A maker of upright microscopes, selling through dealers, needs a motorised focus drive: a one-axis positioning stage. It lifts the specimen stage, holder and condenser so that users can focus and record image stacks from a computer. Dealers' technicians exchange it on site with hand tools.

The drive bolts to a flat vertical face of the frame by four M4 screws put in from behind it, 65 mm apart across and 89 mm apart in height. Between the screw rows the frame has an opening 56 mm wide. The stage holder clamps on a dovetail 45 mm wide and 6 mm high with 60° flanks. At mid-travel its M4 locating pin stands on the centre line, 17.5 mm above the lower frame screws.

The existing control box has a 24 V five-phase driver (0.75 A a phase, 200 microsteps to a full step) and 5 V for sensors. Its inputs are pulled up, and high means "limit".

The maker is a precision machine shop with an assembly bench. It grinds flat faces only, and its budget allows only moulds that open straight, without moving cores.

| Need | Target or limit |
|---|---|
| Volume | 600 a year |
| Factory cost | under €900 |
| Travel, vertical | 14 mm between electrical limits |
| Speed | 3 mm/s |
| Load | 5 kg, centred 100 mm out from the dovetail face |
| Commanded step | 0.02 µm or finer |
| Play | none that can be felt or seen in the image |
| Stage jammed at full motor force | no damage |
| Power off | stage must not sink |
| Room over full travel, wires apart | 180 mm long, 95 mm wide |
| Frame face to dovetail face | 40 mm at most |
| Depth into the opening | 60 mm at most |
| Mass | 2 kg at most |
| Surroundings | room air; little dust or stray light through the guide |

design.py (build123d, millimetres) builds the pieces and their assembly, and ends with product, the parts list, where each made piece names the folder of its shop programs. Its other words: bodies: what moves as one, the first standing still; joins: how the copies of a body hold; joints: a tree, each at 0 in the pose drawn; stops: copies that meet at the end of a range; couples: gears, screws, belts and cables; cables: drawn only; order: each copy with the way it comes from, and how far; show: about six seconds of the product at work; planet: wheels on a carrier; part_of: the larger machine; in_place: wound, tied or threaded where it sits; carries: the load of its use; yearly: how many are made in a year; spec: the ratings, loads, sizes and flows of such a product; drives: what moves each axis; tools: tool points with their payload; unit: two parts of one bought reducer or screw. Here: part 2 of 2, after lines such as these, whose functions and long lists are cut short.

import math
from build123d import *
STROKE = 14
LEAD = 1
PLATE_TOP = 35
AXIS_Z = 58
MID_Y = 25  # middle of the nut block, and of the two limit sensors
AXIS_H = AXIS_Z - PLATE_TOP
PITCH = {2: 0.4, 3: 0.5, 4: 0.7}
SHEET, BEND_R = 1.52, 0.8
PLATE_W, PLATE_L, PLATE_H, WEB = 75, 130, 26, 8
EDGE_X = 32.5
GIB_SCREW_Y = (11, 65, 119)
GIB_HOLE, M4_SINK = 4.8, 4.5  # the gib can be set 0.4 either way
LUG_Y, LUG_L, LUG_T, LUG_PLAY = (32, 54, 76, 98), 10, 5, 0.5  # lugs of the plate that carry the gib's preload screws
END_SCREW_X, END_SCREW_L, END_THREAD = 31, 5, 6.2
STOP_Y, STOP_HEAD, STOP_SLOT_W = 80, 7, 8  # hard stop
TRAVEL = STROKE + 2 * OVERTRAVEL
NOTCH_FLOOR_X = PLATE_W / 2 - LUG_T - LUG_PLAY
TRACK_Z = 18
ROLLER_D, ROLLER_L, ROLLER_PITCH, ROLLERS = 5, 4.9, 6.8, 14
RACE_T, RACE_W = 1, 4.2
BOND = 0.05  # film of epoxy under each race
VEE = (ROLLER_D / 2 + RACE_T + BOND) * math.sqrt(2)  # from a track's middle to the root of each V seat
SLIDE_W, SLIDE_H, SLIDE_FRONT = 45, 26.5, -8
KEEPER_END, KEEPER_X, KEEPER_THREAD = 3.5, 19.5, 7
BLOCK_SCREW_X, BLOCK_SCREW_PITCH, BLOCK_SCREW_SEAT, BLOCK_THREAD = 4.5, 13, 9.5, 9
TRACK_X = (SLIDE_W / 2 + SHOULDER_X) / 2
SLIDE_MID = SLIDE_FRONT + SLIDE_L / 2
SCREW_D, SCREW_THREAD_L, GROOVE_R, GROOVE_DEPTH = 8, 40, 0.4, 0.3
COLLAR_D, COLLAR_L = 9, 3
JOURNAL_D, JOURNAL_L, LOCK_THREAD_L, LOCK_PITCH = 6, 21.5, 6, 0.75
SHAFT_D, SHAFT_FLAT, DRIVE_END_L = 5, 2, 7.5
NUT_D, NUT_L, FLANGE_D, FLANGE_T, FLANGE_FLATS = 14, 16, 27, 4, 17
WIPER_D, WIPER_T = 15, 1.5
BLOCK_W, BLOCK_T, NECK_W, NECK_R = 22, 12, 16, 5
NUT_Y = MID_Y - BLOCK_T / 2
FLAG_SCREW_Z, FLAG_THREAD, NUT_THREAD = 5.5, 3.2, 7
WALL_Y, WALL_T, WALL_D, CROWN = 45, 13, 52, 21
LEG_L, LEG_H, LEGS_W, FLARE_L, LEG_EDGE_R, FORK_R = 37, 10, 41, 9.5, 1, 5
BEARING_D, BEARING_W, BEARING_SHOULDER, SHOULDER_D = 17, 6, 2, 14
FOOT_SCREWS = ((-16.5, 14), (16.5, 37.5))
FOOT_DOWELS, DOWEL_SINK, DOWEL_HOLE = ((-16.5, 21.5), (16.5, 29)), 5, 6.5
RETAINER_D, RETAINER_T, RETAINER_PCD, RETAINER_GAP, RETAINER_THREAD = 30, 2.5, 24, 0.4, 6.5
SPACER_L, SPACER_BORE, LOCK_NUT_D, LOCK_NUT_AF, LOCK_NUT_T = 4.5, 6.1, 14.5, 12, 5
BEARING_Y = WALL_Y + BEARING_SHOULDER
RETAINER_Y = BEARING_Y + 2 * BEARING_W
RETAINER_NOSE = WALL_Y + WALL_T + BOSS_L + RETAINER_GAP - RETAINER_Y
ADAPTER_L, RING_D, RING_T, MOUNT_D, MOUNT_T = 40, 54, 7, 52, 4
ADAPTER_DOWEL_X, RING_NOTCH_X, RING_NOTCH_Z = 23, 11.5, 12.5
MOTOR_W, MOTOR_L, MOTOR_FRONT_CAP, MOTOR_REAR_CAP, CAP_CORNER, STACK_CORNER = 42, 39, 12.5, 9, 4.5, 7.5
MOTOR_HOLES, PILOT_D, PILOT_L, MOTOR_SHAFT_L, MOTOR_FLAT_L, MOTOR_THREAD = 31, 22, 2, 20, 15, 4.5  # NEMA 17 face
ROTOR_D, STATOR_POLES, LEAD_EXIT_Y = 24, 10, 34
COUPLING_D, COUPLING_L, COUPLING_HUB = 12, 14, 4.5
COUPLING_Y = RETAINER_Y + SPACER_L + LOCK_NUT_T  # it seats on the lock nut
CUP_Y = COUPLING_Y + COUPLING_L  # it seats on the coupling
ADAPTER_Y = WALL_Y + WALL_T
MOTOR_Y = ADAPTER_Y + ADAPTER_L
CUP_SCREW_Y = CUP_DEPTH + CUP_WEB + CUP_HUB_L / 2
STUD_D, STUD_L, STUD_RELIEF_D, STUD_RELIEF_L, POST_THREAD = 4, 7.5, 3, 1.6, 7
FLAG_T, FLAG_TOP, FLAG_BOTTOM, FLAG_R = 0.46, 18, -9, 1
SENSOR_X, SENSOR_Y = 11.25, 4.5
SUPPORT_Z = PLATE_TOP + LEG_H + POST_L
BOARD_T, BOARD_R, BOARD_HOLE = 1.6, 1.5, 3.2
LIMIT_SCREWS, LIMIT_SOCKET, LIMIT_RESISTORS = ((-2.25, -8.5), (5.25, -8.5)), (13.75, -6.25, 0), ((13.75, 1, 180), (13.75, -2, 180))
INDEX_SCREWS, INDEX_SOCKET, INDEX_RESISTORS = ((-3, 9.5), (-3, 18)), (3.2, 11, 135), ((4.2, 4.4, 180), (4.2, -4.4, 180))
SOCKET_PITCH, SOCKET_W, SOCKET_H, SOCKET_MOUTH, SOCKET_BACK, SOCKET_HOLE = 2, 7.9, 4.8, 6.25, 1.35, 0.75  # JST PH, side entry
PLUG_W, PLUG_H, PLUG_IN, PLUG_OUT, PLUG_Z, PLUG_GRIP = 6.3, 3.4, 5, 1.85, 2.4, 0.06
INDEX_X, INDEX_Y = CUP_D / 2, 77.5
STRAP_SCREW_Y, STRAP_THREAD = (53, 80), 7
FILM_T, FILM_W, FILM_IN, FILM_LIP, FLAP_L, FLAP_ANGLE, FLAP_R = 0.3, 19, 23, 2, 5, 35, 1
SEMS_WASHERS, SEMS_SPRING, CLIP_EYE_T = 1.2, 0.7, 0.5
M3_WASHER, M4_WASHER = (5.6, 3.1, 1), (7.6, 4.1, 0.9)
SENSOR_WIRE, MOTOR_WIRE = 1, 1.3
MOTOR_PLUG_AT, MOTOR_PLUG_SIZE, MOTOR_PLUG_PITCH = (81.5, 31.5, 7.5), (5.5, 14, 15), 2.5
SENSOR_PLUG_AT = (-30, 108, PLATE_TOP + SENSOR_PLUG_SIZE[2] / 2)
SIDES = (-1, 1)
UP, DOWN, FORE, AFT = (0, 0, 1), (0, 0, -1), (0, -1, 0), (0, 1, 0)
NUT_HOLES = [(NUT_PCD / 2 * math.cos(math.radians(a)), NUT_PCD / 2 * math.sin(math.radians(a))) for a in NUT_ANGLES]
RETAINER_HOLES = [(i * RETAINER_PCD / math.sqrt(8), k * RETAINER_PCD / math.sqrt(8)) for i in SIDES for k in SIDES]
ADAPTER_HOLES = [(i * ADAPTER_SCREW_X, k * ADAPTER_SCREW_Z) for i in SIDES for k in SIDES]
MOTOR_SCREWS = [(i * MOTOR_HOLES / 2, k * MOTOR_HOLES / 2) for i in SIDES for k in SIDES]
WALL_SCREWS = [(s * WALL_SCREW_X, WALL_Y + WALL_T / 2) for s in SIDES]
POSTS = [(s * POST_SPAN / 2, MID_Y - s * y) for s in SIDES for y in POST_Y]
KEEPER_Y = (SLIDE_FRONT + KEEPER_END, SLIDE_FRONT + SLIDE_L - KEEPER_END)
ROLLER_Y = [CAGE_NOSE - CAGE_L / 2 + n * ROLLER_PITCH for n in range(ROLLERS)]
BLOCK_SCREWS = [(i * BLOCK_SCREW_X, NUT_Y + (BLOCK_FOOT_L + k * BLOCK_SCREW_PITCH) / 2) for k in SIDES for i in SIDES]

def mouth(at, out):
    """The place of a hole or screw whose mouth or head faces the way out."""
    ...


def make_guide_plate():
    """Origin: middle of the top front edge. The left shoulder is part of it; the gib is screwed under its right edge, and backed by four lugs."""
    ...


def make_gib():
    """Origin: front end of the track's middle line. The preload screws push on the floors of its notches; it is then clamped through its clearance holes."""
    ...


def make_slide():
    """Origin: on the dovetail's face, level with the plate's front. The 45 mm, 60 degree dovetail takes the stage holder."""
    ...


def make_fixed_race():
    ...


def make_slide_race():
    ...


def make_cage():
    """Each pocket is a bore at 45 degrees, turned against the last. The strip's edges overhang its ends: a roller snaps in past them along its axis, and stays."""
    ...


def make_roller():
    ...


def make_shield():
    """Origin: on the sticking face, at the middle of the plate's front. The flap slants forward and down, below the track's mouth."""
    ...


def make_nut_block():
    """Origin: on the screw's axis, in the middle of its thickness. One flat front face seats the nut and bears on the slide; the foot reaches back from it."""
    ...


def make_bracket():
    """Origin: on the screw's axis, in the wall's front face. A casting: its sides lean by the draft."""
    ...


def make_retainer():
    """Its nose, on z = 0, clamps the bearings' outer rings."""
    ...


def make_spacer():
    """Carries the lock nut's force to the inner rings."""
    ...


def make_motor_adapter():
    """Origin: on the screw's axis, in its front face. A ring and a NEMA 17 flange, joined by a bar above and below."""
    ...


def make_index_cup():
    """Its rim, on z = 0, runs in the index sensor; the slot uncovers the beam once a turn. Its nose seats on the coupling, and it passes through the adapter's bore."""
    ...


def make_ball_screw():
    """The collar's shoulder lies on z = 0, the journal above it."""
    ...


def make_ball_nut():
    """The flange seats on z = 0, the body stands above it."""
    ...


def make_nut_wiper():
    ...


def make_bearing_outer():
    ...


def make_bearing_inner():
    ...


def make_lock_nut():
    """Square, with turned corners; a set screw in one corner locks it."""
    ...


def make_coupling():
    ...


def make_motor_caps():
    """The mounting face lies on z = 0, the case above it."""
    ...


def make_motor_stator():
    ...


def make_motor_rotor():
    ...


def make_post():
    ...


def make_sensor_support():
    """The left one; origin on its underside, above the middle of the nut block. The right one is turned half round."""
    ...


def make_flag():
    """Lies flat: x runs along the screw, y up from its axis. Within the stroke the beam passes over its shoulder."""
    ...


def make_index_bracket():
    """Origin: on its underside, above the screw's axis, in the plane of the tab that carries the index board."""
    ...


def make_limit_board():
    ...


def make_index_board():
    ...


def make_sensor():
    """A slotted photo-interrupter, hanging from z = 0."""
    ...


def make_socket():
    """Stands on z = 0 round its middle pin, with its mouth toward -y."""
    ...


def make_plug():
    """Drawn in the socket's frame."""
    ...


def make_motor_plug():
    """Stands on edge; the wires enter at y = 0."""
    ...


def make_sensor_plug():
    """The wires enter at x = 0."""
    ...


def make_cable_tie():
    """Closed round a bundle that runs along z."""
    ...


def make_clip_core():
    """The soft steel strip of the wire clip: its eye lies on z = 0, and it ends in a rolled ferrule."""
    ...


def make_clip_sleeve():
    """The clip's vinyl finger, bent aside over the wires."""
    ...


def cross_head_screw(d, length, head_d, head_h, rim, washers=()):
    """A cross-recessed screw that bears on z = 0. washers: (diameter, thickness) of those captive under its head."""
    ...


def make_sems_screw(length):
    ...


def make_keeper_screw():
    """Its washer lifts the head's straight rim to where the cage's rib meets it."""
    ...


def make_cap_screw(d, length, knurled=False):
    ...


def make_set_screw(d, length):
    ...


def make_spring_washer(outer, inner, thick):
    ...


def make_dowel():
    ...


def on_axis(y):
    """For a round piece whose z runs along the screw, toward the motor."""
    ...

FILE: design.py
def race_places(root, way, y):
    """The two races in a V seat that is open toward way."""
    along, inward = (BOND + RACE_T + RACE_W / 2) / math.sqrt(2), (BOND + RACE_T / 2) / math.sqrt(2)
    return [Location((root + way * (along + inward), y, TRACK_Z + k * (along - inward)), (0, -45 * way * k, 0)) for k in SIDES]


SUPPORT_PLACES = [Location((0, MID_Y, SUPPORT_Z), (0, 0, turn)) for turn in (0, 180)]
BOARD_PLACES = [place * Pos(-SENSOR_X, -SENSOR_Y, SHEET) for place in SUPPORT_PLACES] + [Location((INDEX_X, INDEX_Y, AXIS_Z), (90, 0, 0))]
SOCKET_PLACES = [place * Location((x, y, BOARD_T), (0, 0, turn)) for place, (x, y, turn) in zip(BOARD_PLACES, (LIMIT_SOCKET, LIMIT_SOCKET, INDEX_SOCKET))]
LEG_TOP = PLATE_TOP + LEG_H
STRAP_TOP = AXIS_Z + CROWN + SHEET

# Ways of the wires: from each socket's three poles (5 V, signal, ground), and from the motor
SENSOR_WAYS = [
    ("#7a5238", [(-2.5, 2, 87.5), (-8, 11, 90.5), (-11, 34, 86), (-15, 51, 81.5), (-22, 61, 79), (-30, 63, 66), (-35, 58, 56), (-40.5, 58, 46), (-41, 66, 39.5), (-39, 82, 39), (-40, 94, 38.5)]),
    ("#e6b91e", [(-1, 1, 89), (-8.5, 8, 92.5), (-12.5, 30, 88.5), (-15.5, 49, 83.5), (-20, 58, 80.5), (-27, 56, 76), (-33, 52, 64.5), (-38, 52, 52), (-40, 58, 42.5), (-37, 70, 41), (-37, 88, 40)]),
    ("#e6b91e", [(1, 0.5, 90), (-7, 3, 96), (-14, 11, 97), (-20, 20, 95), (-25.5, 28, 85.5), (-33, 35, 70.5), (-36.5, 40, 57.5), (-41, 47, 45.5), (-38.5, 58, 42), (-35, 72, 43.5), (-38.5, 90, 42)]),
    ("#7a5238", [(-4.5, 51, 87.5), (-14, 50, 92), (-22.5, 50, 95), (-29.5, 50, 92), (-38, 53, 81.5), (-46, 56, 70.5), (-49.5, 60, 60.5), (-49, 66, 52.5), (-43.5, 80, 50.5), (-42, 102, 45)]),
    ("#d0683c", [(-5.5, 49.5, 88), (-9.5, 49, 92), (-15, 47, 97), (-21, 46, 100), (-28, 46, 96), (-37, 48, 85.5), (-45, 52, 73), (-47.5, 57, 62), (-45, 64, 53), (-41, 80, 51.5), (-40, 98, 46)]),
    ("#d0683c", [(-7, 48.5, 87.5), (-11, 49, 91.5), (-15.5, 48, 95.5), (-21, 47, 98.5), (-27.5, 47, 95), (-37, 50, 84), (-44.5, 54, 72), (-46.5, 59, 62.5), (-44.5, 67, 54), (-40.5, 83, 52), (-41, 100, 46)]),
    ("#7a5238", [(22.5, 67.5, 79.5), (11, 65, 84.5), (-0.5, 63, 88.5), (-13, 66, 88), (-26.5, 67, 84.5), (-38.5, 67, 77), (-47.5, 69, 65.5), (-52, 76, 54), (-47.5, 88, 47.5), (-44, 108, 43)]),
    ("#f2f2f2", [(22.5, 69, 81), (12, 67, 85.5), (-1, 65, 89.5), (-13, 64.5, 88.5), (-26, 65, 83.5), (-37.5, 63, 76.5), (-45.5, 65, 66), (-50, 72, 55), (-46.5, 87, 48.5), (-43, 106, 44)]),
    ("#f2f2f2", [(22, 70, 82), (12, 68, 86.5), (-1, 66, 90.5), (-13, 65, 89.5), (-26.5, 64, 85), (-38, 64, 77), (-46.5, 66, 66.5), (-51, 73, 55), (-47, 88, 49.5), (-42.5, 104, 45)]),
]
MOTOR_COLOURS = ("#2b62b5", "#d8386a", "#f08c5a", "#63c48c", "#26262a")
MOTOR_LAY = (2, 3, 0, 1, 4)  # each wire's place round the bundle
MOTOR_WAY = [(-31, 125, 57), (-30, 109, 67), (-23, 95, 78.5), (-11, 89, 82.5), (6.5, 86, 83.2), (22, 80, 82.5), (33.5, 71, 77.5), (43, 66, 72), (51.5, 62, 64),
             (63.5, 57, 50.5), (80, 52, 38.5), (88.5, 47, 31), (87.5, 42, 20)]
TIE_STATIONS = (3, 7, 10)


def heading(way, n):
    return (Vector(way[min(n + 1, len(way) - 1)]) - Vector(way[max(n - 1, 0)])).normalized()


def bundle_planes():
    """Planes square to the motor's lead at each point of its way, turned as little as can be from one to the next."""
    planes, side = [], Vector(UP)
    for n, at in enumerate(MOTOR_WAY):
        ahead = heading(MOTOR_WAY, n)
        side = (side - ahead * side.dot(ahead)).normalized()
        planes.append(Plane(at, side, ahead))
    return planes


def cable(d, colour, start, out, way, end, into):
    points = [tuple(start), *[tuple(p) for p in way], tuple(end)]
    ways = [tuple(out), *[tuple(heading(points, n)) for n in range(1, len(points) - 1)], tuple(into)]
    return {"d": d, "finish": f"{colour} plastic", "through": [["frame", list(p), list(w)] for p, w in zip(points, ways)]}


def sensor_cables():
    cables = []
    for n, (colour, way) in enumerate(SENSOR_WAYS):
        socket = Plane(SOCKET_PLACES[n // 3])
        start = socket.from_local_coords(((n % 3 - 1) * SOCKET_PITCH, 1 - SOCKET_MOUTH - PLUG_OUT, PLUG_Z))
        end = Vector(SENSOR_PLUG_AT) + Vector(1, (n - 4) * SOCKET_PITCH, 0)
        cables.append(cable(SENSOR_WIRE, colour, start, -socket.y_dir, way, end, (1, 0, 0)))
    return cables


def motor_cables():
    cables = []
    for n, colour in enumerate(MOTOR_COLOURS):
        a, b = (0.87 * MOTOR_WIRE * f(math.radians(72 * MOTOR_LAY[n])) for f in (math.cos, math.sin))
        start = (-MOTOR_W / 2 - 1.5, MOTOR_Y + LEAD_EXIT_Y - b, AXIS_Z + a)
        end = Vector(MOTOR_PLUG_AT) + Vector(0, -1, (n - 2) * MOTOR_PLUG_PITCH)
        cables.append(cable(MOTOR_WIRE, colour, start, (-1, 0, 0), [p.from_local_coords((a, b, 0)) for p in bundle_planes()], end, FORE))
    return cables


if __name__ == "__main__":
    fixed_race, slide_race, cage, roller, shield, flag, post = make_fixed_race(), make_slide_race(), make_cage(), make_roller(), make_shield(), make_flag(), make_post()
    bearing_outer, bearing_inner, dowel, set_screw, tie = make_bearing_outer(), make_bearing_inner(), make_dowel(), make_set_screw(3, 4), make_cable_tie()
    support, limit_board, sensor, socket, plug = make_sensor_support(), make_limit_board(), make_sensor(), make_socket(), make_plug()
    sems_long, sems_short, preload_screw, foot_screw = make_sems_screw(8), make_sems_screw(6), make_set_screw(4, LUG_T), make_cap_screw(4, 18, knurled=True)
    end_screw, keeper_screw, flag_screw = cross_head_screw(4, END_SCREW_L, 9.2, 2.5, 0.4), make_keeper_screw(), cross_head_screw(2, 3, 3.5, 1.3, 0.6)
    m3x8, m3x10, m3x18, m4x10, m4x16, m4x20 = (make_cap_screw(*size) for size in ((3, 8), (3, 10), (3, 18), (4, 10), (4, 16), (4, 20)))
    m3_washer, m4_washer = make_spring_washer(*M3_WASHER), make_spring_washer(*M4_WASHER)
    set_screw_y = (COUPLING_Y + COUPLING_HUB / 2, COUPLING_Y + COUPLING_L - COUPLING_HUB / 2, CUP_Y + CUP_SCREW_Y)
    assembly = Compound(children=[
        Pos(0, 0, PLATE_TOP) * make_guide_plate(),  # Guide plate-1
        Pos(TRACK_X, 0, TRACK_Z) * make_gib(),  # Gib-1
        *[mouth((EDGE_X, y, PLATE_TOP - PLATE_H + M4_SINK), DOWN) * m4x20 for y in GIB_SCREW_Y],  # Gib screw
        *[mouth((NOTCH_FLOOR_X + LUG_T, y, TRACK_Z), (1, 0, 0)) * preload_screw for y in LUG_Y],  # Preload screw
        *[place * fixed_race for s in SIDES for place in race_places(s * (TRACK_X + VEE), -s, PLATE_L / 2)],  # Fixed race
        *[mouth((s * END_SCREW_X, y, TRACK_Z), out) * Rot(0, 0, 45) * end_screw for y, out in ((0, FORE), (PLATE_L, AFT)) for s in SIDES],  # Track end screw
        *[Location((s * TRACK_X, SLIDE_MID, TRACK_Z), (0, 90, 0)) * cage for s in SIDES],  # Cage
        *[Location((s * TRACK_X, SLIDE_MID + y, TRACK_Z), (0, 45 * (-1) ** n, 0)) * roller for s in SIDES for n, y in enumerate(ROLLER_Y)],  # Roller
        Pos(0, 0, 0) * make_slide(),  # Slide-1
        *[place * slide_race for s in SIDES for place in race_places(s * (TRACK_X - VEE), s, SLIDE_MID)],  # Slide race
        *[mouth((s * KEEPER_X, y, TRACK_Z), (s, 0, 0)) * keeper_screw for s in SIDES for y in KEEPER_Y],  # Keeper screw
        Pos(0, STOP_Y, SLIDE_H) * make_cap_screw(4, 8),  # Stop screw-1
        *[Pos(s * (FILM_IN + FILM_W / 2), 0, PLATE_TOP - PLATE_H) * shield for s in SIDES],  # Shield
        Pos(0, WALL_Y, AXIS_Z) * make_bracket(),  # Bracket-1
        *[Pos(x, y, PLATE_TOP - DOWEL_SINK) * dowel for x, y in FOOT_DOWELS],  # Dowel
        mouth((ADAPTER_DOWEL_X, ADAPTER_Y + DOWEL_SINK, AXIS_Z), FORE) * dowel,  # Dowel-3
        *[Pos(x, y, LEG_TOP) * m4_washer for x, y in FOOT_SCREWS],  # Foot washer
        *[Pos(x, y, LEG_TOP + M4_WASHER[2]) * foot_screw for x, y in FOOT_SCREWS],  # Foot screw
        *[mouth((x, y, PLATE_TOP - WEB + M4_SINK), DOWN) * m4x10 for x, y in WALL_SCREWS],  # Wall screw
        *[on_axis(BEARING_Y + n * BEARING_W) * bearing_outer for n in range(2)],  # Bearing outer ring
        *[on_axis(BEARING_Y + n * BEARING_W) * bearing_inner for n in range(2)],  # Bearing inner ring
        on_axis(RETAINER_Y) * make_retainer(),  # Retainer-1
        *[mouth((x, RETAINER_Y + RETAINER_NOSE + RETAINER_T, AXIS_Z + z), AFT) * m3x8 for x, z in RETAINER_HOLES],  # Retainer screw
        on_axis(RETAINER_Y) * make_spacer(),  # Spacer-1
        on_axis(RETAINER_Y + SPACER_L) * make_lock_nut(),  # Lock nut-1
        on_axis(BEARING_Y) * make_ball_screw(),  # Ball screw-1
        on_axis(NUT_Y) * make_ball_nut(),  # Ball nut-1
        on_axis(NUT_Y - FLANGE_T + WIPER_T) * make_nut_wiper(),  # Nut wiper-1
        Pos(0, MID_Y, AXIS_Z) * make_nut_block(),  # Nut block-1
        *[mouth((x, NUT_Y - FLANGE_T, AXIS_Z + z), FORE) * m3_washer for x, z in NUT_HOLES],  # Nut washer
        *[mouth((x, NUT_Y - FLANGE_T - M3_WASHER[2], AXIS_Z + z), FORE) * m3x10 for x, z in NUT_HOLES],  # Nut screw
        *[mouth((x, y, BLOCK_SCREW_SEAT), DOWN) * m4x16 for x, y in BLOCK_SCREWS],  # Block screw
        *[Plane((s * BLOCK_W / 2, MID_Y, AXIS_Z), (0, s, 0), (s, 0, 0)).location * flag for s in SIDES],  # Flag
        *[mouth((s * (BLOCK_W / 2 + FLAG_T), MID_Y, AXIS_Z + k * FLAG_SCREW_Z), (s, 0, 0)) * flag_screw for s in SIDES for k in SIDES],  # Flag screw
        on_axis(COUPLING_Y) * make_coupling(),  # Coupling-1
        on_axis(CUP_Y) * make_index_cup(),  # Index cup-1
        *[mouth((-SHAFT_FLAT - 4, y, AXIS_Z), (-1, 0, 0)) * set_screw for y in set_screw_y],  # Set screw
        mouth((-JOURNAL_D / 2 - 4, RETAINER_Y + SPACER_L + LOCK_NUT_T / 2, AXIS_Z), (-1, 0, 0)) * set_screw,  # Set screw-4
        Pos(0, ADAPTER_Y, AXIS_Z) * make_motor_adapter(),  # Motor adapter-1
        *[mouth((x, WALL_Y, AXIS_Z + z), FORE) * m3x18 for x, z in ADAPTER_HOLES],  # Adapter screw
        on_axis(MOTOR_Y) * make_motor_caps(),  # Motor caps-1
        on_axis(MOTOR_Y) * make_motor_stator(),  # Motor stator-1
        on_axis(MOTOR_Y) * make_motor_rotor(),  # Motor rotor-1
        *[mouth((x, MOTOR_Y - MOUNT_T, AXIS_Z + z), FORE) * m3x8 for x, z in MOTOR_SCREWS],  # Motor screw
        *[Pos(x, y, LEG_TOP) * post for x, y in POSTS],  # Post
        *[place * support for place in SUPPORT_PLACES],  # Sensor support
        *[Pos(x, y, SUPPORT_Z + SHEET) * sems_long for x, y in POSTS],  # Support screw
        *[place * limit_board for place in BOARD_PLACES[:2]],  # Limit board
        *[place * Pos(x, y, BOARD_T) * sems_long for place in BOARD_PLACES[:2] for x, y in LIMIT_SCREWS],  # Board screw
        Pos(0, INDEX_Y, AXIS_Z + CROWN) * make_index_bracket(),  # Index bracket-1
        *[Pos(0, y, STRAP_TOP + n * CLIP_EYE_T) * sems_long for n, y in enumerate(STRAP_SCREW_Y)],  # Strap screw
        BOARD_PLACES[2] * make_index_board(),  # Index board-1
        *[BOARD_PLACES[2] * Pos(x, y, BOARD_T) * sems_short for x, y in INDEX_SCREWS],  # Index screw
        *[place * sensor for place in BOARD_PLACES],  # Photo interrupter
        *[place * socket for place in SOCKET_PLACES],  # Socket
        *[place * plug for place in SOCKET_PLACES],  # Board plug
        Pos(0, STRAP_SCREW_Y[1], STRAP_TOP) * make_clip_core(),  # Wire clip-1
        Pos(0, STRAP_SCREW_Y[1], STRAP_TOP) * make_clip_sleeve(),  # Clip sleeve-1
        *[bundle_planes()[n].location * Rot(0, 0, turn) * tie for n, turn in zip(TIE_STATIONS, (-60, -110, -110))],  # Cable tie
        Pos(*MOTOR_PLUG_AT) * make_motor_plug(),  # Motor plug-1
        Pos(*SENSOR_PLUG_AT) * make_sensor_plug(),  # Sensor plug-1
    ])


# ---------------------------------------------------------------- Product

def copies(name, first, last=None):
    return [f"{name}-{n}" for n in range(first, (last or first) + 1)]


def made(folder, material, finish, **more):
    return {"folder": folder, "material": material, "finish": finish, **more}


def bought(name, material, finish, grams, **more):
    return {"bought": name, "material": material, "finish": finish, "grams": grams, **more}


def thread(male, d, start, end, pitch=None):
    return {"male": male, "d": d, "pitch": pitch or PITCH[d], "from": list(start), "to": list(end)}


def screw_piece(name, d, length, grams):
    return bought(name, "steel", "chrome", grams, threads=[thread(True, d, (0, 0, 0), (0, 0, -length))])


def put(names, way, travel):
    return {"put": [names] if isinstance(names, str) else names, "from": list(way), "travel": travel}


def group(name, first, *steps):
    return {"group": name, "steps": [{"put": [first] if isinstance(first, str) else first}, *steps]}


def board_group(n, board, top):
    return group(f"board {n}", board, put(f"Photo interrupter-{n}", -Vector(top), 8), put(f"Socket-{n}", top, 8))


def cage_group(side, n):
    """The rollers snap in along their own axes."""
    rollers = copies("Roller", (n - 1) * ROLLERS + 1, n * ROLLERS)
    return group(f"{side} cage", f"Cage-{n}", put(rollers[::2], (1, 0, 1), 8), put(rollers[1::2], (-1, 0, 1), 8))


def rolling():
    """For each roller: number, track, middle, axis, degrees for a millimetre of the slide, and the slide's race that turns it."""
    rollers = []
    for track, (s, side) in enumerate(zip(SIDES, ("left", "right"))):
        for n, y in enumerate(ROLLER_Y):
            lean = (-1) ** n
            on_race = f"Slide race-{2 * track + (2 if s * lean > 0 else 1)}"
            rollers.append((track * ROLLERS + n + 1, side, [s * TRACK_X, SLIDE_MID + y, TRACK_Z], [lean, 0, 1], -s * math.degrees(1 / ROLLER_D), on_race))
    return rollers


ROLLING = rolling()
LEFT, RIGHT, SLANT = (-1, 0, 0), (1, 0, 0), (1, 0, -1)
BALL_SCREW = "precision ball screw and flanged nut 8 x 1, thread 40 long, preloaded, 0.89 kN dynamic, 1.82 kN static"
MOTOR = "five-phase stepper motor NEMA 17, 42 x 39, 0.72 deg, 0.75 A, 2.2 ohm, 0.18 N m"
BEARING = "angular contact ball bearing 706, 6 x 17 x 6, shielded, matched and preloaded pair"
CLIP = "vinyl-sleeved wire clip with M3 eye"
SEMS = "pan head screw M3x{}, cross recess, with captive spring and plain washers"
BLACK, BRIGHT = "#18181b anodised", "stainless steel"

product = {
    "name": "Motorised microscope focus drive",
    "yearly": 600,
    "part_of": "upright microscope",
    "pieces": {
        "Guide plate": made("guide_plate", "aluminium 6061-T6", BLACK),
        "Gib": made("gib", "aluminium 6061-T6", BLACK),
        "Slide": made("slide", "aluminium 6061-T6", BLACK),
        "Fixed race": made("fixed_race", "tool steel O1", "ground steel"),
        "Slide race": made("slide_race", "tool steel O1", "ground steel"),
        "Cage": made("cage", "acetal (POM)", "#e4dcc8 plastic"),
        "Shield": made("shield", "PET", "black plastic", flexible=True),
        "Bracket": made("bracket", "brass CC754S", "brass", threads=[thread(False, STUD_D, (x, y - WALL_Y, LEG_H - AXIS_H), (x, y - WALL_Y, -AXIS_H)) for x, y in POSTS]),
        "Retainer": made("retainer", "free-cutting steel 11SMnPb30", "blackened steel"),
        "Spacer": made("spacer", "stainless steel 303", "stainless steel"),
        "Nut block": made("nut_block", "stainless steel 303", "stainless steel"),
        "Motor adapter": made("motor_adapter", "aluminium 6061-T6", "aluminium"),
        "Index cup": made("index_cup", "aluminium 6061-T6", BLACK),
        "Post": made("post", "brass C360", "nickel", threads=[thread(True, STUD_D, (0, 0, -STUD_RELIEF_L), (0, 0, -STUD_L))]),
        "Sensor support": made("sensor_support", "stainless steel 304", "stainless steel"),
        "Index bracket": made("index_bracket", "steel DC01", "nickel"),
        "Flag": made("flag", "stainless steel 304", "stainless steel"),
        "Limit board": made("limit_board", "FR4", "green plastic"),
        "Index board": made("index_board", "FR4", "green plastic"),
        "Roller": bought("cylindrical roller 5 x 4.9, hardened and ground", "bearing steel", "ground steel", 0.75),
        "Ball screw": bought(BALL_SCREW, "bearing steel", BRIGHT, 22, threads=[
            thread(True, SCREW_D, (0, 0, -COLLAR_L), (0, 0, -COLLAR_L - SCREW_THREAD_L), LEAD),
            thread(True, JOURNAL_D, (0, 0, JOURNAL_L - LOCK_THREAD_L), (0, 0, JOURNAL_L), LOCK_PITCH)]),
        "Ball nut": bought(BALL_SCREW, "bearing steel", "grey steel", 18, threads=[thread(False, SCREW_D, (0, 0, WIPER_T - FLANGE_T), (0, 0, NUT_L - FLANGE_T), LEAD)]),
        "Nut wiper": bought(BALL_SCREW, "acetal (POM)", "#3c322c plastic", 0.2),
        "Bearing outer ring": bought(BEARING, "bearing steel", "ground steel", 4.2),
        "Bearing inner ring": bought(BEARING, "bearing steel", "ground steel", 1.8),
        "Lock nut": bought("bearing lock nut M6 x 0.75, 12 square x 5, for an M3 set screw on a brass pad", "steel", "blackened steel", 4, threads=[
            thread(False, JOURNAL_D, (0, 0, 0), (0, 0, LOCK_NUT_T), LOCK_PITCH),
            thread(False, 3, (-LOCK_NUT_D / 2, 0, LOCK_NUT_T / 2), (-JOURNAL_D / 2, 0, LOCK_NUT_T / 2))]),
        "Coupling": bought("slit shaft coupling 12 x 14, bores 5 and 5, 0.4 N m", "aluminium", "aluminium", 3, threads=[
            thread(False, 3, (-COUPLING_D / 2, 0, z), (-SHAFT_D / 2, 0, z)) for z in (COUPLING_HUB / 2, COUPLING_L - COUPLING_HUB / 2)]),
        "Motor caps": bought(MOTOR, "die-cast aluminium", "#8a8d94 paint", 65, threads=[thread(False, 3, (x, y, 0), (x, y, MOTOR_THREAD)) for x, y in MOTOR_SCREWS]),
        "Motor stator": bought(MOTOR, "laminated steel", "#3a3b40 paint", 140),
        "Motor rotor": bought(MOTOR, "steel", "ground steel", 65),
        "Photo interrupter": bought("slotted photo-interrupter ITR9608-F, 5 mm gap, diode 1.2 V 17 mA", "PC", "black plastic", 0.6),
        "Socket": bought("JST PH header S3B-PH-K, 3 poles, 2 A", "PA66", "white plastic", 0.2),
        "Board plug": bought("JST PH plug PHR-3 with crimp contacts, 2 A", "PA66", "white plastic", 0.2),
        "Sensor plug": bought("JST PH plug PHR-9 with crimp contacts, 2 A", "PA66", "white plastic", 0.6),
        "Motor plug": bought("crimp plug, 5 poles at 2.5 mm, 3 A", "PA66", "#ecebdf plastic", 1.2),
        "Cable tie": bought("miniature nylon cable tie, 2.5 wide, 0.8 thick", "PA66", "natural white nylon", 0.1),
        "Wire clip": bought(CLIP, "steel", "zinc steel", 0.6),
        "Clip sleeve": bought(CLIP, "PVC", "black plastic", 0.4),
        "Gib screw": {"bought": "ISO4762 M4x20", "finish": "zinc steel"},
        "Foot screw": {"bought": "ISO4762 M4x18", "finish": "nickel"},
        "Stop screw": {"bought": "ISO4762 M4x8"},
        "Retainer screw": {"bought": "ISO4762 M3x8"},
        "Motor screw": {"bought": "ISO4762 M3x8", "finish": "blackened steel"},
        "Nut screw": {"bought": "ISO4762 M3x10", "finish": "nickel"},
        "Wall screw": {"bought": "ISO4762 M4x10"},
        "Block screw": {"bought": "ISO4762 M4x16"},
        "Adapter screw": {"bought": "ISO4762 M3x18", "finish": "nickel"},
        "Set screw": {"bought": "ISO4026 M3x4"},
        "Preload screw": {"bought": "ISO4026 M4x5"},
        "Keeper screw": screw_piece("pan head screw M3x6, cross recess, with captive spring washer", 3, 6 - SEMS_SPRING, 0.7),
        "Dowel": {"bought": "ISO2338 3x10"},
        "Track end screw": screw_piece("truss head screw M4x5, cross recess, JIS B 1111", 4, END_SCREW_L, 1.2),
        "Flag screw": screw_piece("pan head screw M2x3, cross recess, JIS B 1111", 2, 3, 0.15),
        "Support screw": screw_piece(SEMS.format(8), 3, 8 - SEMS_WASHERS, 0.9),
        "Board screw": screw_piece(SEMS.format(8), 3, 8 - SEMS_WASHERS, 0.9),
        "Strap screw": screw_piece(SEMS.format(8), 3, 8 - SEMS_WASHERS, 0.9),
        "Index screw": screw_piece(SEMS.format(6), 3, 6 - SEMS_WASHERS, 0.8),
        "Nut washer": bought("spring lock washer M3, DIN 7980, square section, 3.1 x 5.6 x 1", "zinc steel", "zinc steel", 0.1),
        "Foot washer": bought("spring lock washer M4, DIN 127 B, 4.1 x 7.6 x 0.9", "zinc steel", "zinc steel", 0.19),
    },
    "bodies": {
        "frame": ["Guide plate-1"],
        "slide": ["Slide-1", *copies("Slide race", 1, 4), *copies("Keeper screw", 1, 4), "Stop screw-1", "Nut block-1", *copies("Block screw", 1, 4), "Ball nut-1",
                  "Nut wiper-1", *copies("Nut washer", 1, 4), *copies("Nut screw", 1, 4), *copies("Flag", 1, 2), *copies("Flag screw", 1, 4)],
        "rotor": ["Ball screw-1", *copies("Bearing inner ring", 1, 2), "Spacer-1", "Lock nut-1", "Coupling-1", *copies("Set screw", 1, 4), "Index cup-1", "Motor rotor-1"],
        "left cage": ["Cage-1"],
        "right cage": ["Cage-2"],
        **{f"roller {n}": [f"Roller-{n}"] for n, *_ in ROLLING},
    },
    "joins": [
        ["Dowel-1", "Guide plate-1", "press"], ["Dowel-2", "Guide plate-1", "press"], ["Dowel-3", "Motor adapter-1", "press"],
        # The rollers' preload and the end screws hold the races; the epoxy beds them
        *[[f"Fixed race-{n}", "Guide plate-1" if n < 3 else "Gib-1", "glue"] for n in range(1, 5)],
        *[[race_copy, "Slide-1", "glue"] for race_copy in copies("Slide race", 1, 4)],
        *[[f"Roller-{n}", f"Cage-{(n - 1) // ROLLERS + 1}", "snap"] for n, *_ in ROLLING],
        ["Clip sleeve-1", "Wire clip-1", "crimp"],  # bought as one: the vinyl is shrunk onto the strip
        ["Shield-1", "Guide plate-1", "glue"], ["Shield-2", "Gib-1", "glue"],
        *[[f"{part}-{n}", board, "solder"] for n, board in enumerate(("Limit board-1", "Limit board-2", "Index board-1"), 1) for part in ("Photo interrupter", "Socket")],
        *[[f"Board plug-{n}", f"Socket-{n}", "press"] for n in (1, 2, 3)],  # pushed in by hand, and kept by its contacts and a detent
    ],
    "joints": [
        {"name": "focus", "type": "slide", "on": "frame", "moves": "slide", "at": [0, SLIDE_MID, TRACK_Z], "axis": AFT, "range": [-TRAVEL / 2, TRAVEL / 2]},
        {"name": "screw", "type": "hinge", "on": "frame", "moves": "rotor", "at": [0, BEARING_Y + BEARING_W, AXIS_Z], "axis": AFT},
        *[{"name": f"{side} cage", "type": "slide", "on": "frame", "moves": f"{side} cage", "at": [s * TRACK_X, SLIDE_MID, TRACK_Z], "axis": AFT,
           "range": [-TRAVEL / 4, TRAVEL / 4]} for s, side in zip(SIDES, ("left", "right"))],
        # A roller has no axle: it turns captive in its pocket, between the races
        *[{"name": f"roller {n}", "type": "hinge", "on": f"{side} cage", "moves": f"roller {n}", "at": at, "axis": axis} for n, side, at, axis, _, _ in ROLLING],
    ],
    # The sensors end the working stroke of 14; the stop screw meets the ends of its slot 1.5 further on
    "stops": [{"joint": "focus", "at": s * TRAVEL / 2, "between": ["Stop screw-1", "Guide plate-1"]} for s in SIDES],
    "couples": [
        {"follows": "screw", "drive": "focus", "ratio": -360 / LEAD, "between": ["Ball screw-1", "Ball nut-1"], "unit": True},
        {"follows": "left cage", "drive": "focus", "ratio": 0.5, "between": ["Roller-1", "Fixed race-2"], "friction": True, "planet": True},
        {"follows": "right cage", "drive": "focus", "ratio": 0.5, "between": [f"Roller-{ROLLERS + 1}", "Fixed race-3"], "friction": True, "planet": True},
        *[{"follows": f"roller {n}", "drive": "focus", "ratio": ratio, "between": [f"Roller-{n}", on_race], "friction": True, "planet": True}
          for n, _, _, _, ratio, on_race in ROLLING],
    ],
    # 0.18 N m on a 1 mm lead stalls at 1 kN, 56% of the screw's static rating; a third of its dynamic rating is taken for running.
    "drives": [{"joint": "focus", "by": ["Motor stator-1", "Motor rotor-1"], "rated": 300, "peak": 1000, "speed": 3, "brake": False}],
    "tools": [{"on": "Slide-1", "at": [0, SLIDE_MID, 0], "payload_kg": 5}],
    # Electrics. The control box is a cabinet of its own; the wires end in the two plugs that its harness takes.
    #   Motor rail: the box's five-phase pentagon driver, fed with 24 V, 0.75 A a phase -> Motor plug (3 A) -> blue, red, orange, green, black -> motor.
    #   Sensor rail: 5 V from the box, 53 mA in all -> Sensor plug (2 A), three poles for each board: 5 V, signal, ground.
    #     Front limit: Limit board-1, brown, yellow, yellow.  Rear limit: Limit board-2, brown, orange, orange.
    #     Index, once a turn: Index board-1, brown, white, white.
    #   A signal is low while its beam is open, within the stroke, and high when the flag cuts it at the limit. The box's input is taken to be CMOS,
    #   pulled up by 47k, so that a dead diode, a fouled slot and a break in any of the three wires all read as a limit.
    #   The unit has no brake, encoder, fan or stop button: the box counts steps, and has the fuse and the switch.
    "cables": sensor_cables() + motor_cables(),
    # Screws without a spring washer go in with thread locker. The guide is built upside down, with the gib backed off and the slide on a 0.5 feeler strip
    # until the cages are in. With the gib's screws snug, the preload screws are turned in evenly until the slide's play is gone; then the gib's are tightened.
    # The retainer stands clear of the bracket and bears on the outer rings alone: its screws are tightened crosswise, to 0.35 N m only.
    # With the slide on its front stop, the ball screw draws the nut block against its pocket's front flank while the block's screws are tightened;
    # the nut's stay finger-tight until then.
    # The cup is pushed against the coupling before its set screw goes in, and the flags are set last of all.
    "order": [
        {"put": ["Guide plate-1"]},
        put(copies("Dowel", 1, 2), UP, 10),
        put("Fixed race-2", SLANT, 25),
        put("Fixed race-1", SLANT, 25),
        group("gib", "Gib-1", put("Fixed race-3", LEFT, 10), put("Fixed race-4", LEFT, 10)),
        put("@gib", DOWN, 25),
        put(copies("Gib screw", 1, 3), DOWN, 30),
        group("slide", "Slide-1", put("Slide race-1", LEFT, 10), put("Slide race-2", LEFT, 10), put("Slide race-3", RIGHT, 10), put("Slide race-4", RIGHT, 10),
              put("Keeper screw-2", LEFT, 12), put("Keeper screw-4", RIGHT, 12)),
        put("@slide", DOWN, 30),
        cage_group("left", 1),
        put("@left cage", FORE, 130),
        cage_group("right", 2),
        put("@right cage", FORE, 130),

        put("Keeper screw-1", LEFT, 25),
        put("Keeper screw-3", RIGHT, 25),
        put(copies("Preload screw", 1, 4), RIGHT, 10),
        put(copies("Track end screw", 1, 2), FORE, 20),
        put(copies("Track end screw", 3, 4), AFT, 12),
        put("Stop screw-1", UP, 22),
        group("screw", ["Ball screw-1", "Ball nut-1", "Nut wiper-1"],
              put("Nut block-1", AFT, 65), put(copies("Nut washer", 1, 4), FORE, 15), put(copies("Nut screw", 1, 4), FORE, 25),
              put("Flag-1", LEFT, 10), put(copies("Flag screw", 1, 2), LEFT, 10), put("Flag-2", RIGHT, 10), put(copies("Flag screw", 3, 4), RIGHT, 10)),
        group("motor", "Motor adapter-1",
              put("Dowel-3", FORE, 10), put(["Motor caps-1", "Motor stator-1", "Motor rotor-1"], AFT, 25),
              put(copies("Motor screw", 1, 4), FORE, 50), put("Index cup-1", FORE, 45)),
        group("drive", "Bracket-1",
              put(["Bearing outer ring-1", "Bearing inner ring-1"], AFT, 20), put(["Bearing outer ring-2", "Bearing inner ring-2"], AFT, 15),
              put("Retainer-1", AFT, 10), put(copies("Retainer screw", 1, 4), AFT, 12), put("@screw", FORE, 75),
              put("Spacer-1", AFT, 20), put("Lock nut-1", AFT, 16), put("Set screw-4", LEFT, 30),
              put("Coupling-1", AFT, 10), put("Set screw-1", LEFT, 30),
              put("@motor", AFT, 40), put(copies("Adapter screw", 1, 4), FORE, 65), put("Set screw-2", LEFT, 30), put("Set screw-3", LEFT, 30)),
        put("@drive", UP, 25),
        put(copies("Foot washer", 1, 2), UP, 40),
        put(copies("Foot screw", 1, 2), UP, 55),
        put(copies("Wall screw", 1, 2), DOWN, 45),
        put(copies("Block screw", 1, 4), DOWN, 35),
        board_group(3, "Index board-1", FORE),
        group("index", "Index bracket-1", put("@board 3", FORE, 15), put(copies("Index screw", 1, 2), FORE, 10)),
        {"put": ["@index"], "path": [[0, -5.5, 0], [0, 0, 35]]},
        put(["Wire clip-1", "Clip sleeve-1"], UP, 10),
        put(copies("Strap screw", 1, 2), UP, 12),
        put(copies("Post", 1, 4), UP, 45),
        put(copies("Sensor support", 1, 2), UP, 15),
        put(copies("Support screw", 1, 4), UP, 12),
        board_group(1, "Limit board-1", UP),
        put("@board 1", UP, 20),
        board_group(2, "Limit board-2", UP),
        put("@board 2", UP, 20),
        put(copies("Board screw", 1, 4), UP, 12),
        put("Board plug-1", FORE, 10),
        {"put": ["Board plug-2"], "path": [[0, 5.5, 0], [0, 0, 12]]},
        put("Board plug-3", (1, 0, 1), 12),
        put("Sensor plug-1", LEFT, 15),
        put("Motor plug-1", UP, 15),
        {"put": copies("Cable tie", 1, 3), "in_place": "tied"},
        put(copies("Shield", 1, 2), DOWN, 15),
    ],
    "show": [
        {"move": {"focus": -STROKE / 2}, "seconds": 2.4, "steady": True},
        {"move": {"focus": STROKE / 2}, "seconds": 4.7, "steady": True},
    ],
    "carries": [{"on": ["Slide-1"], "newtons": 50, "way": AFT}],  # stage, holder, condenser and specimen, with the screw upright
    "spec": {
        "grams": 1500,
        "volts": 24,
        "loads": [{"on": "Slide-1", "newtons": 50, "way": AFT, "at": [0, SLIDE_MID, -100]}],  # the stage overhangs the dovetail
        "mates": [["Motor adapter-1", "NEMA 17"]],
    },
}
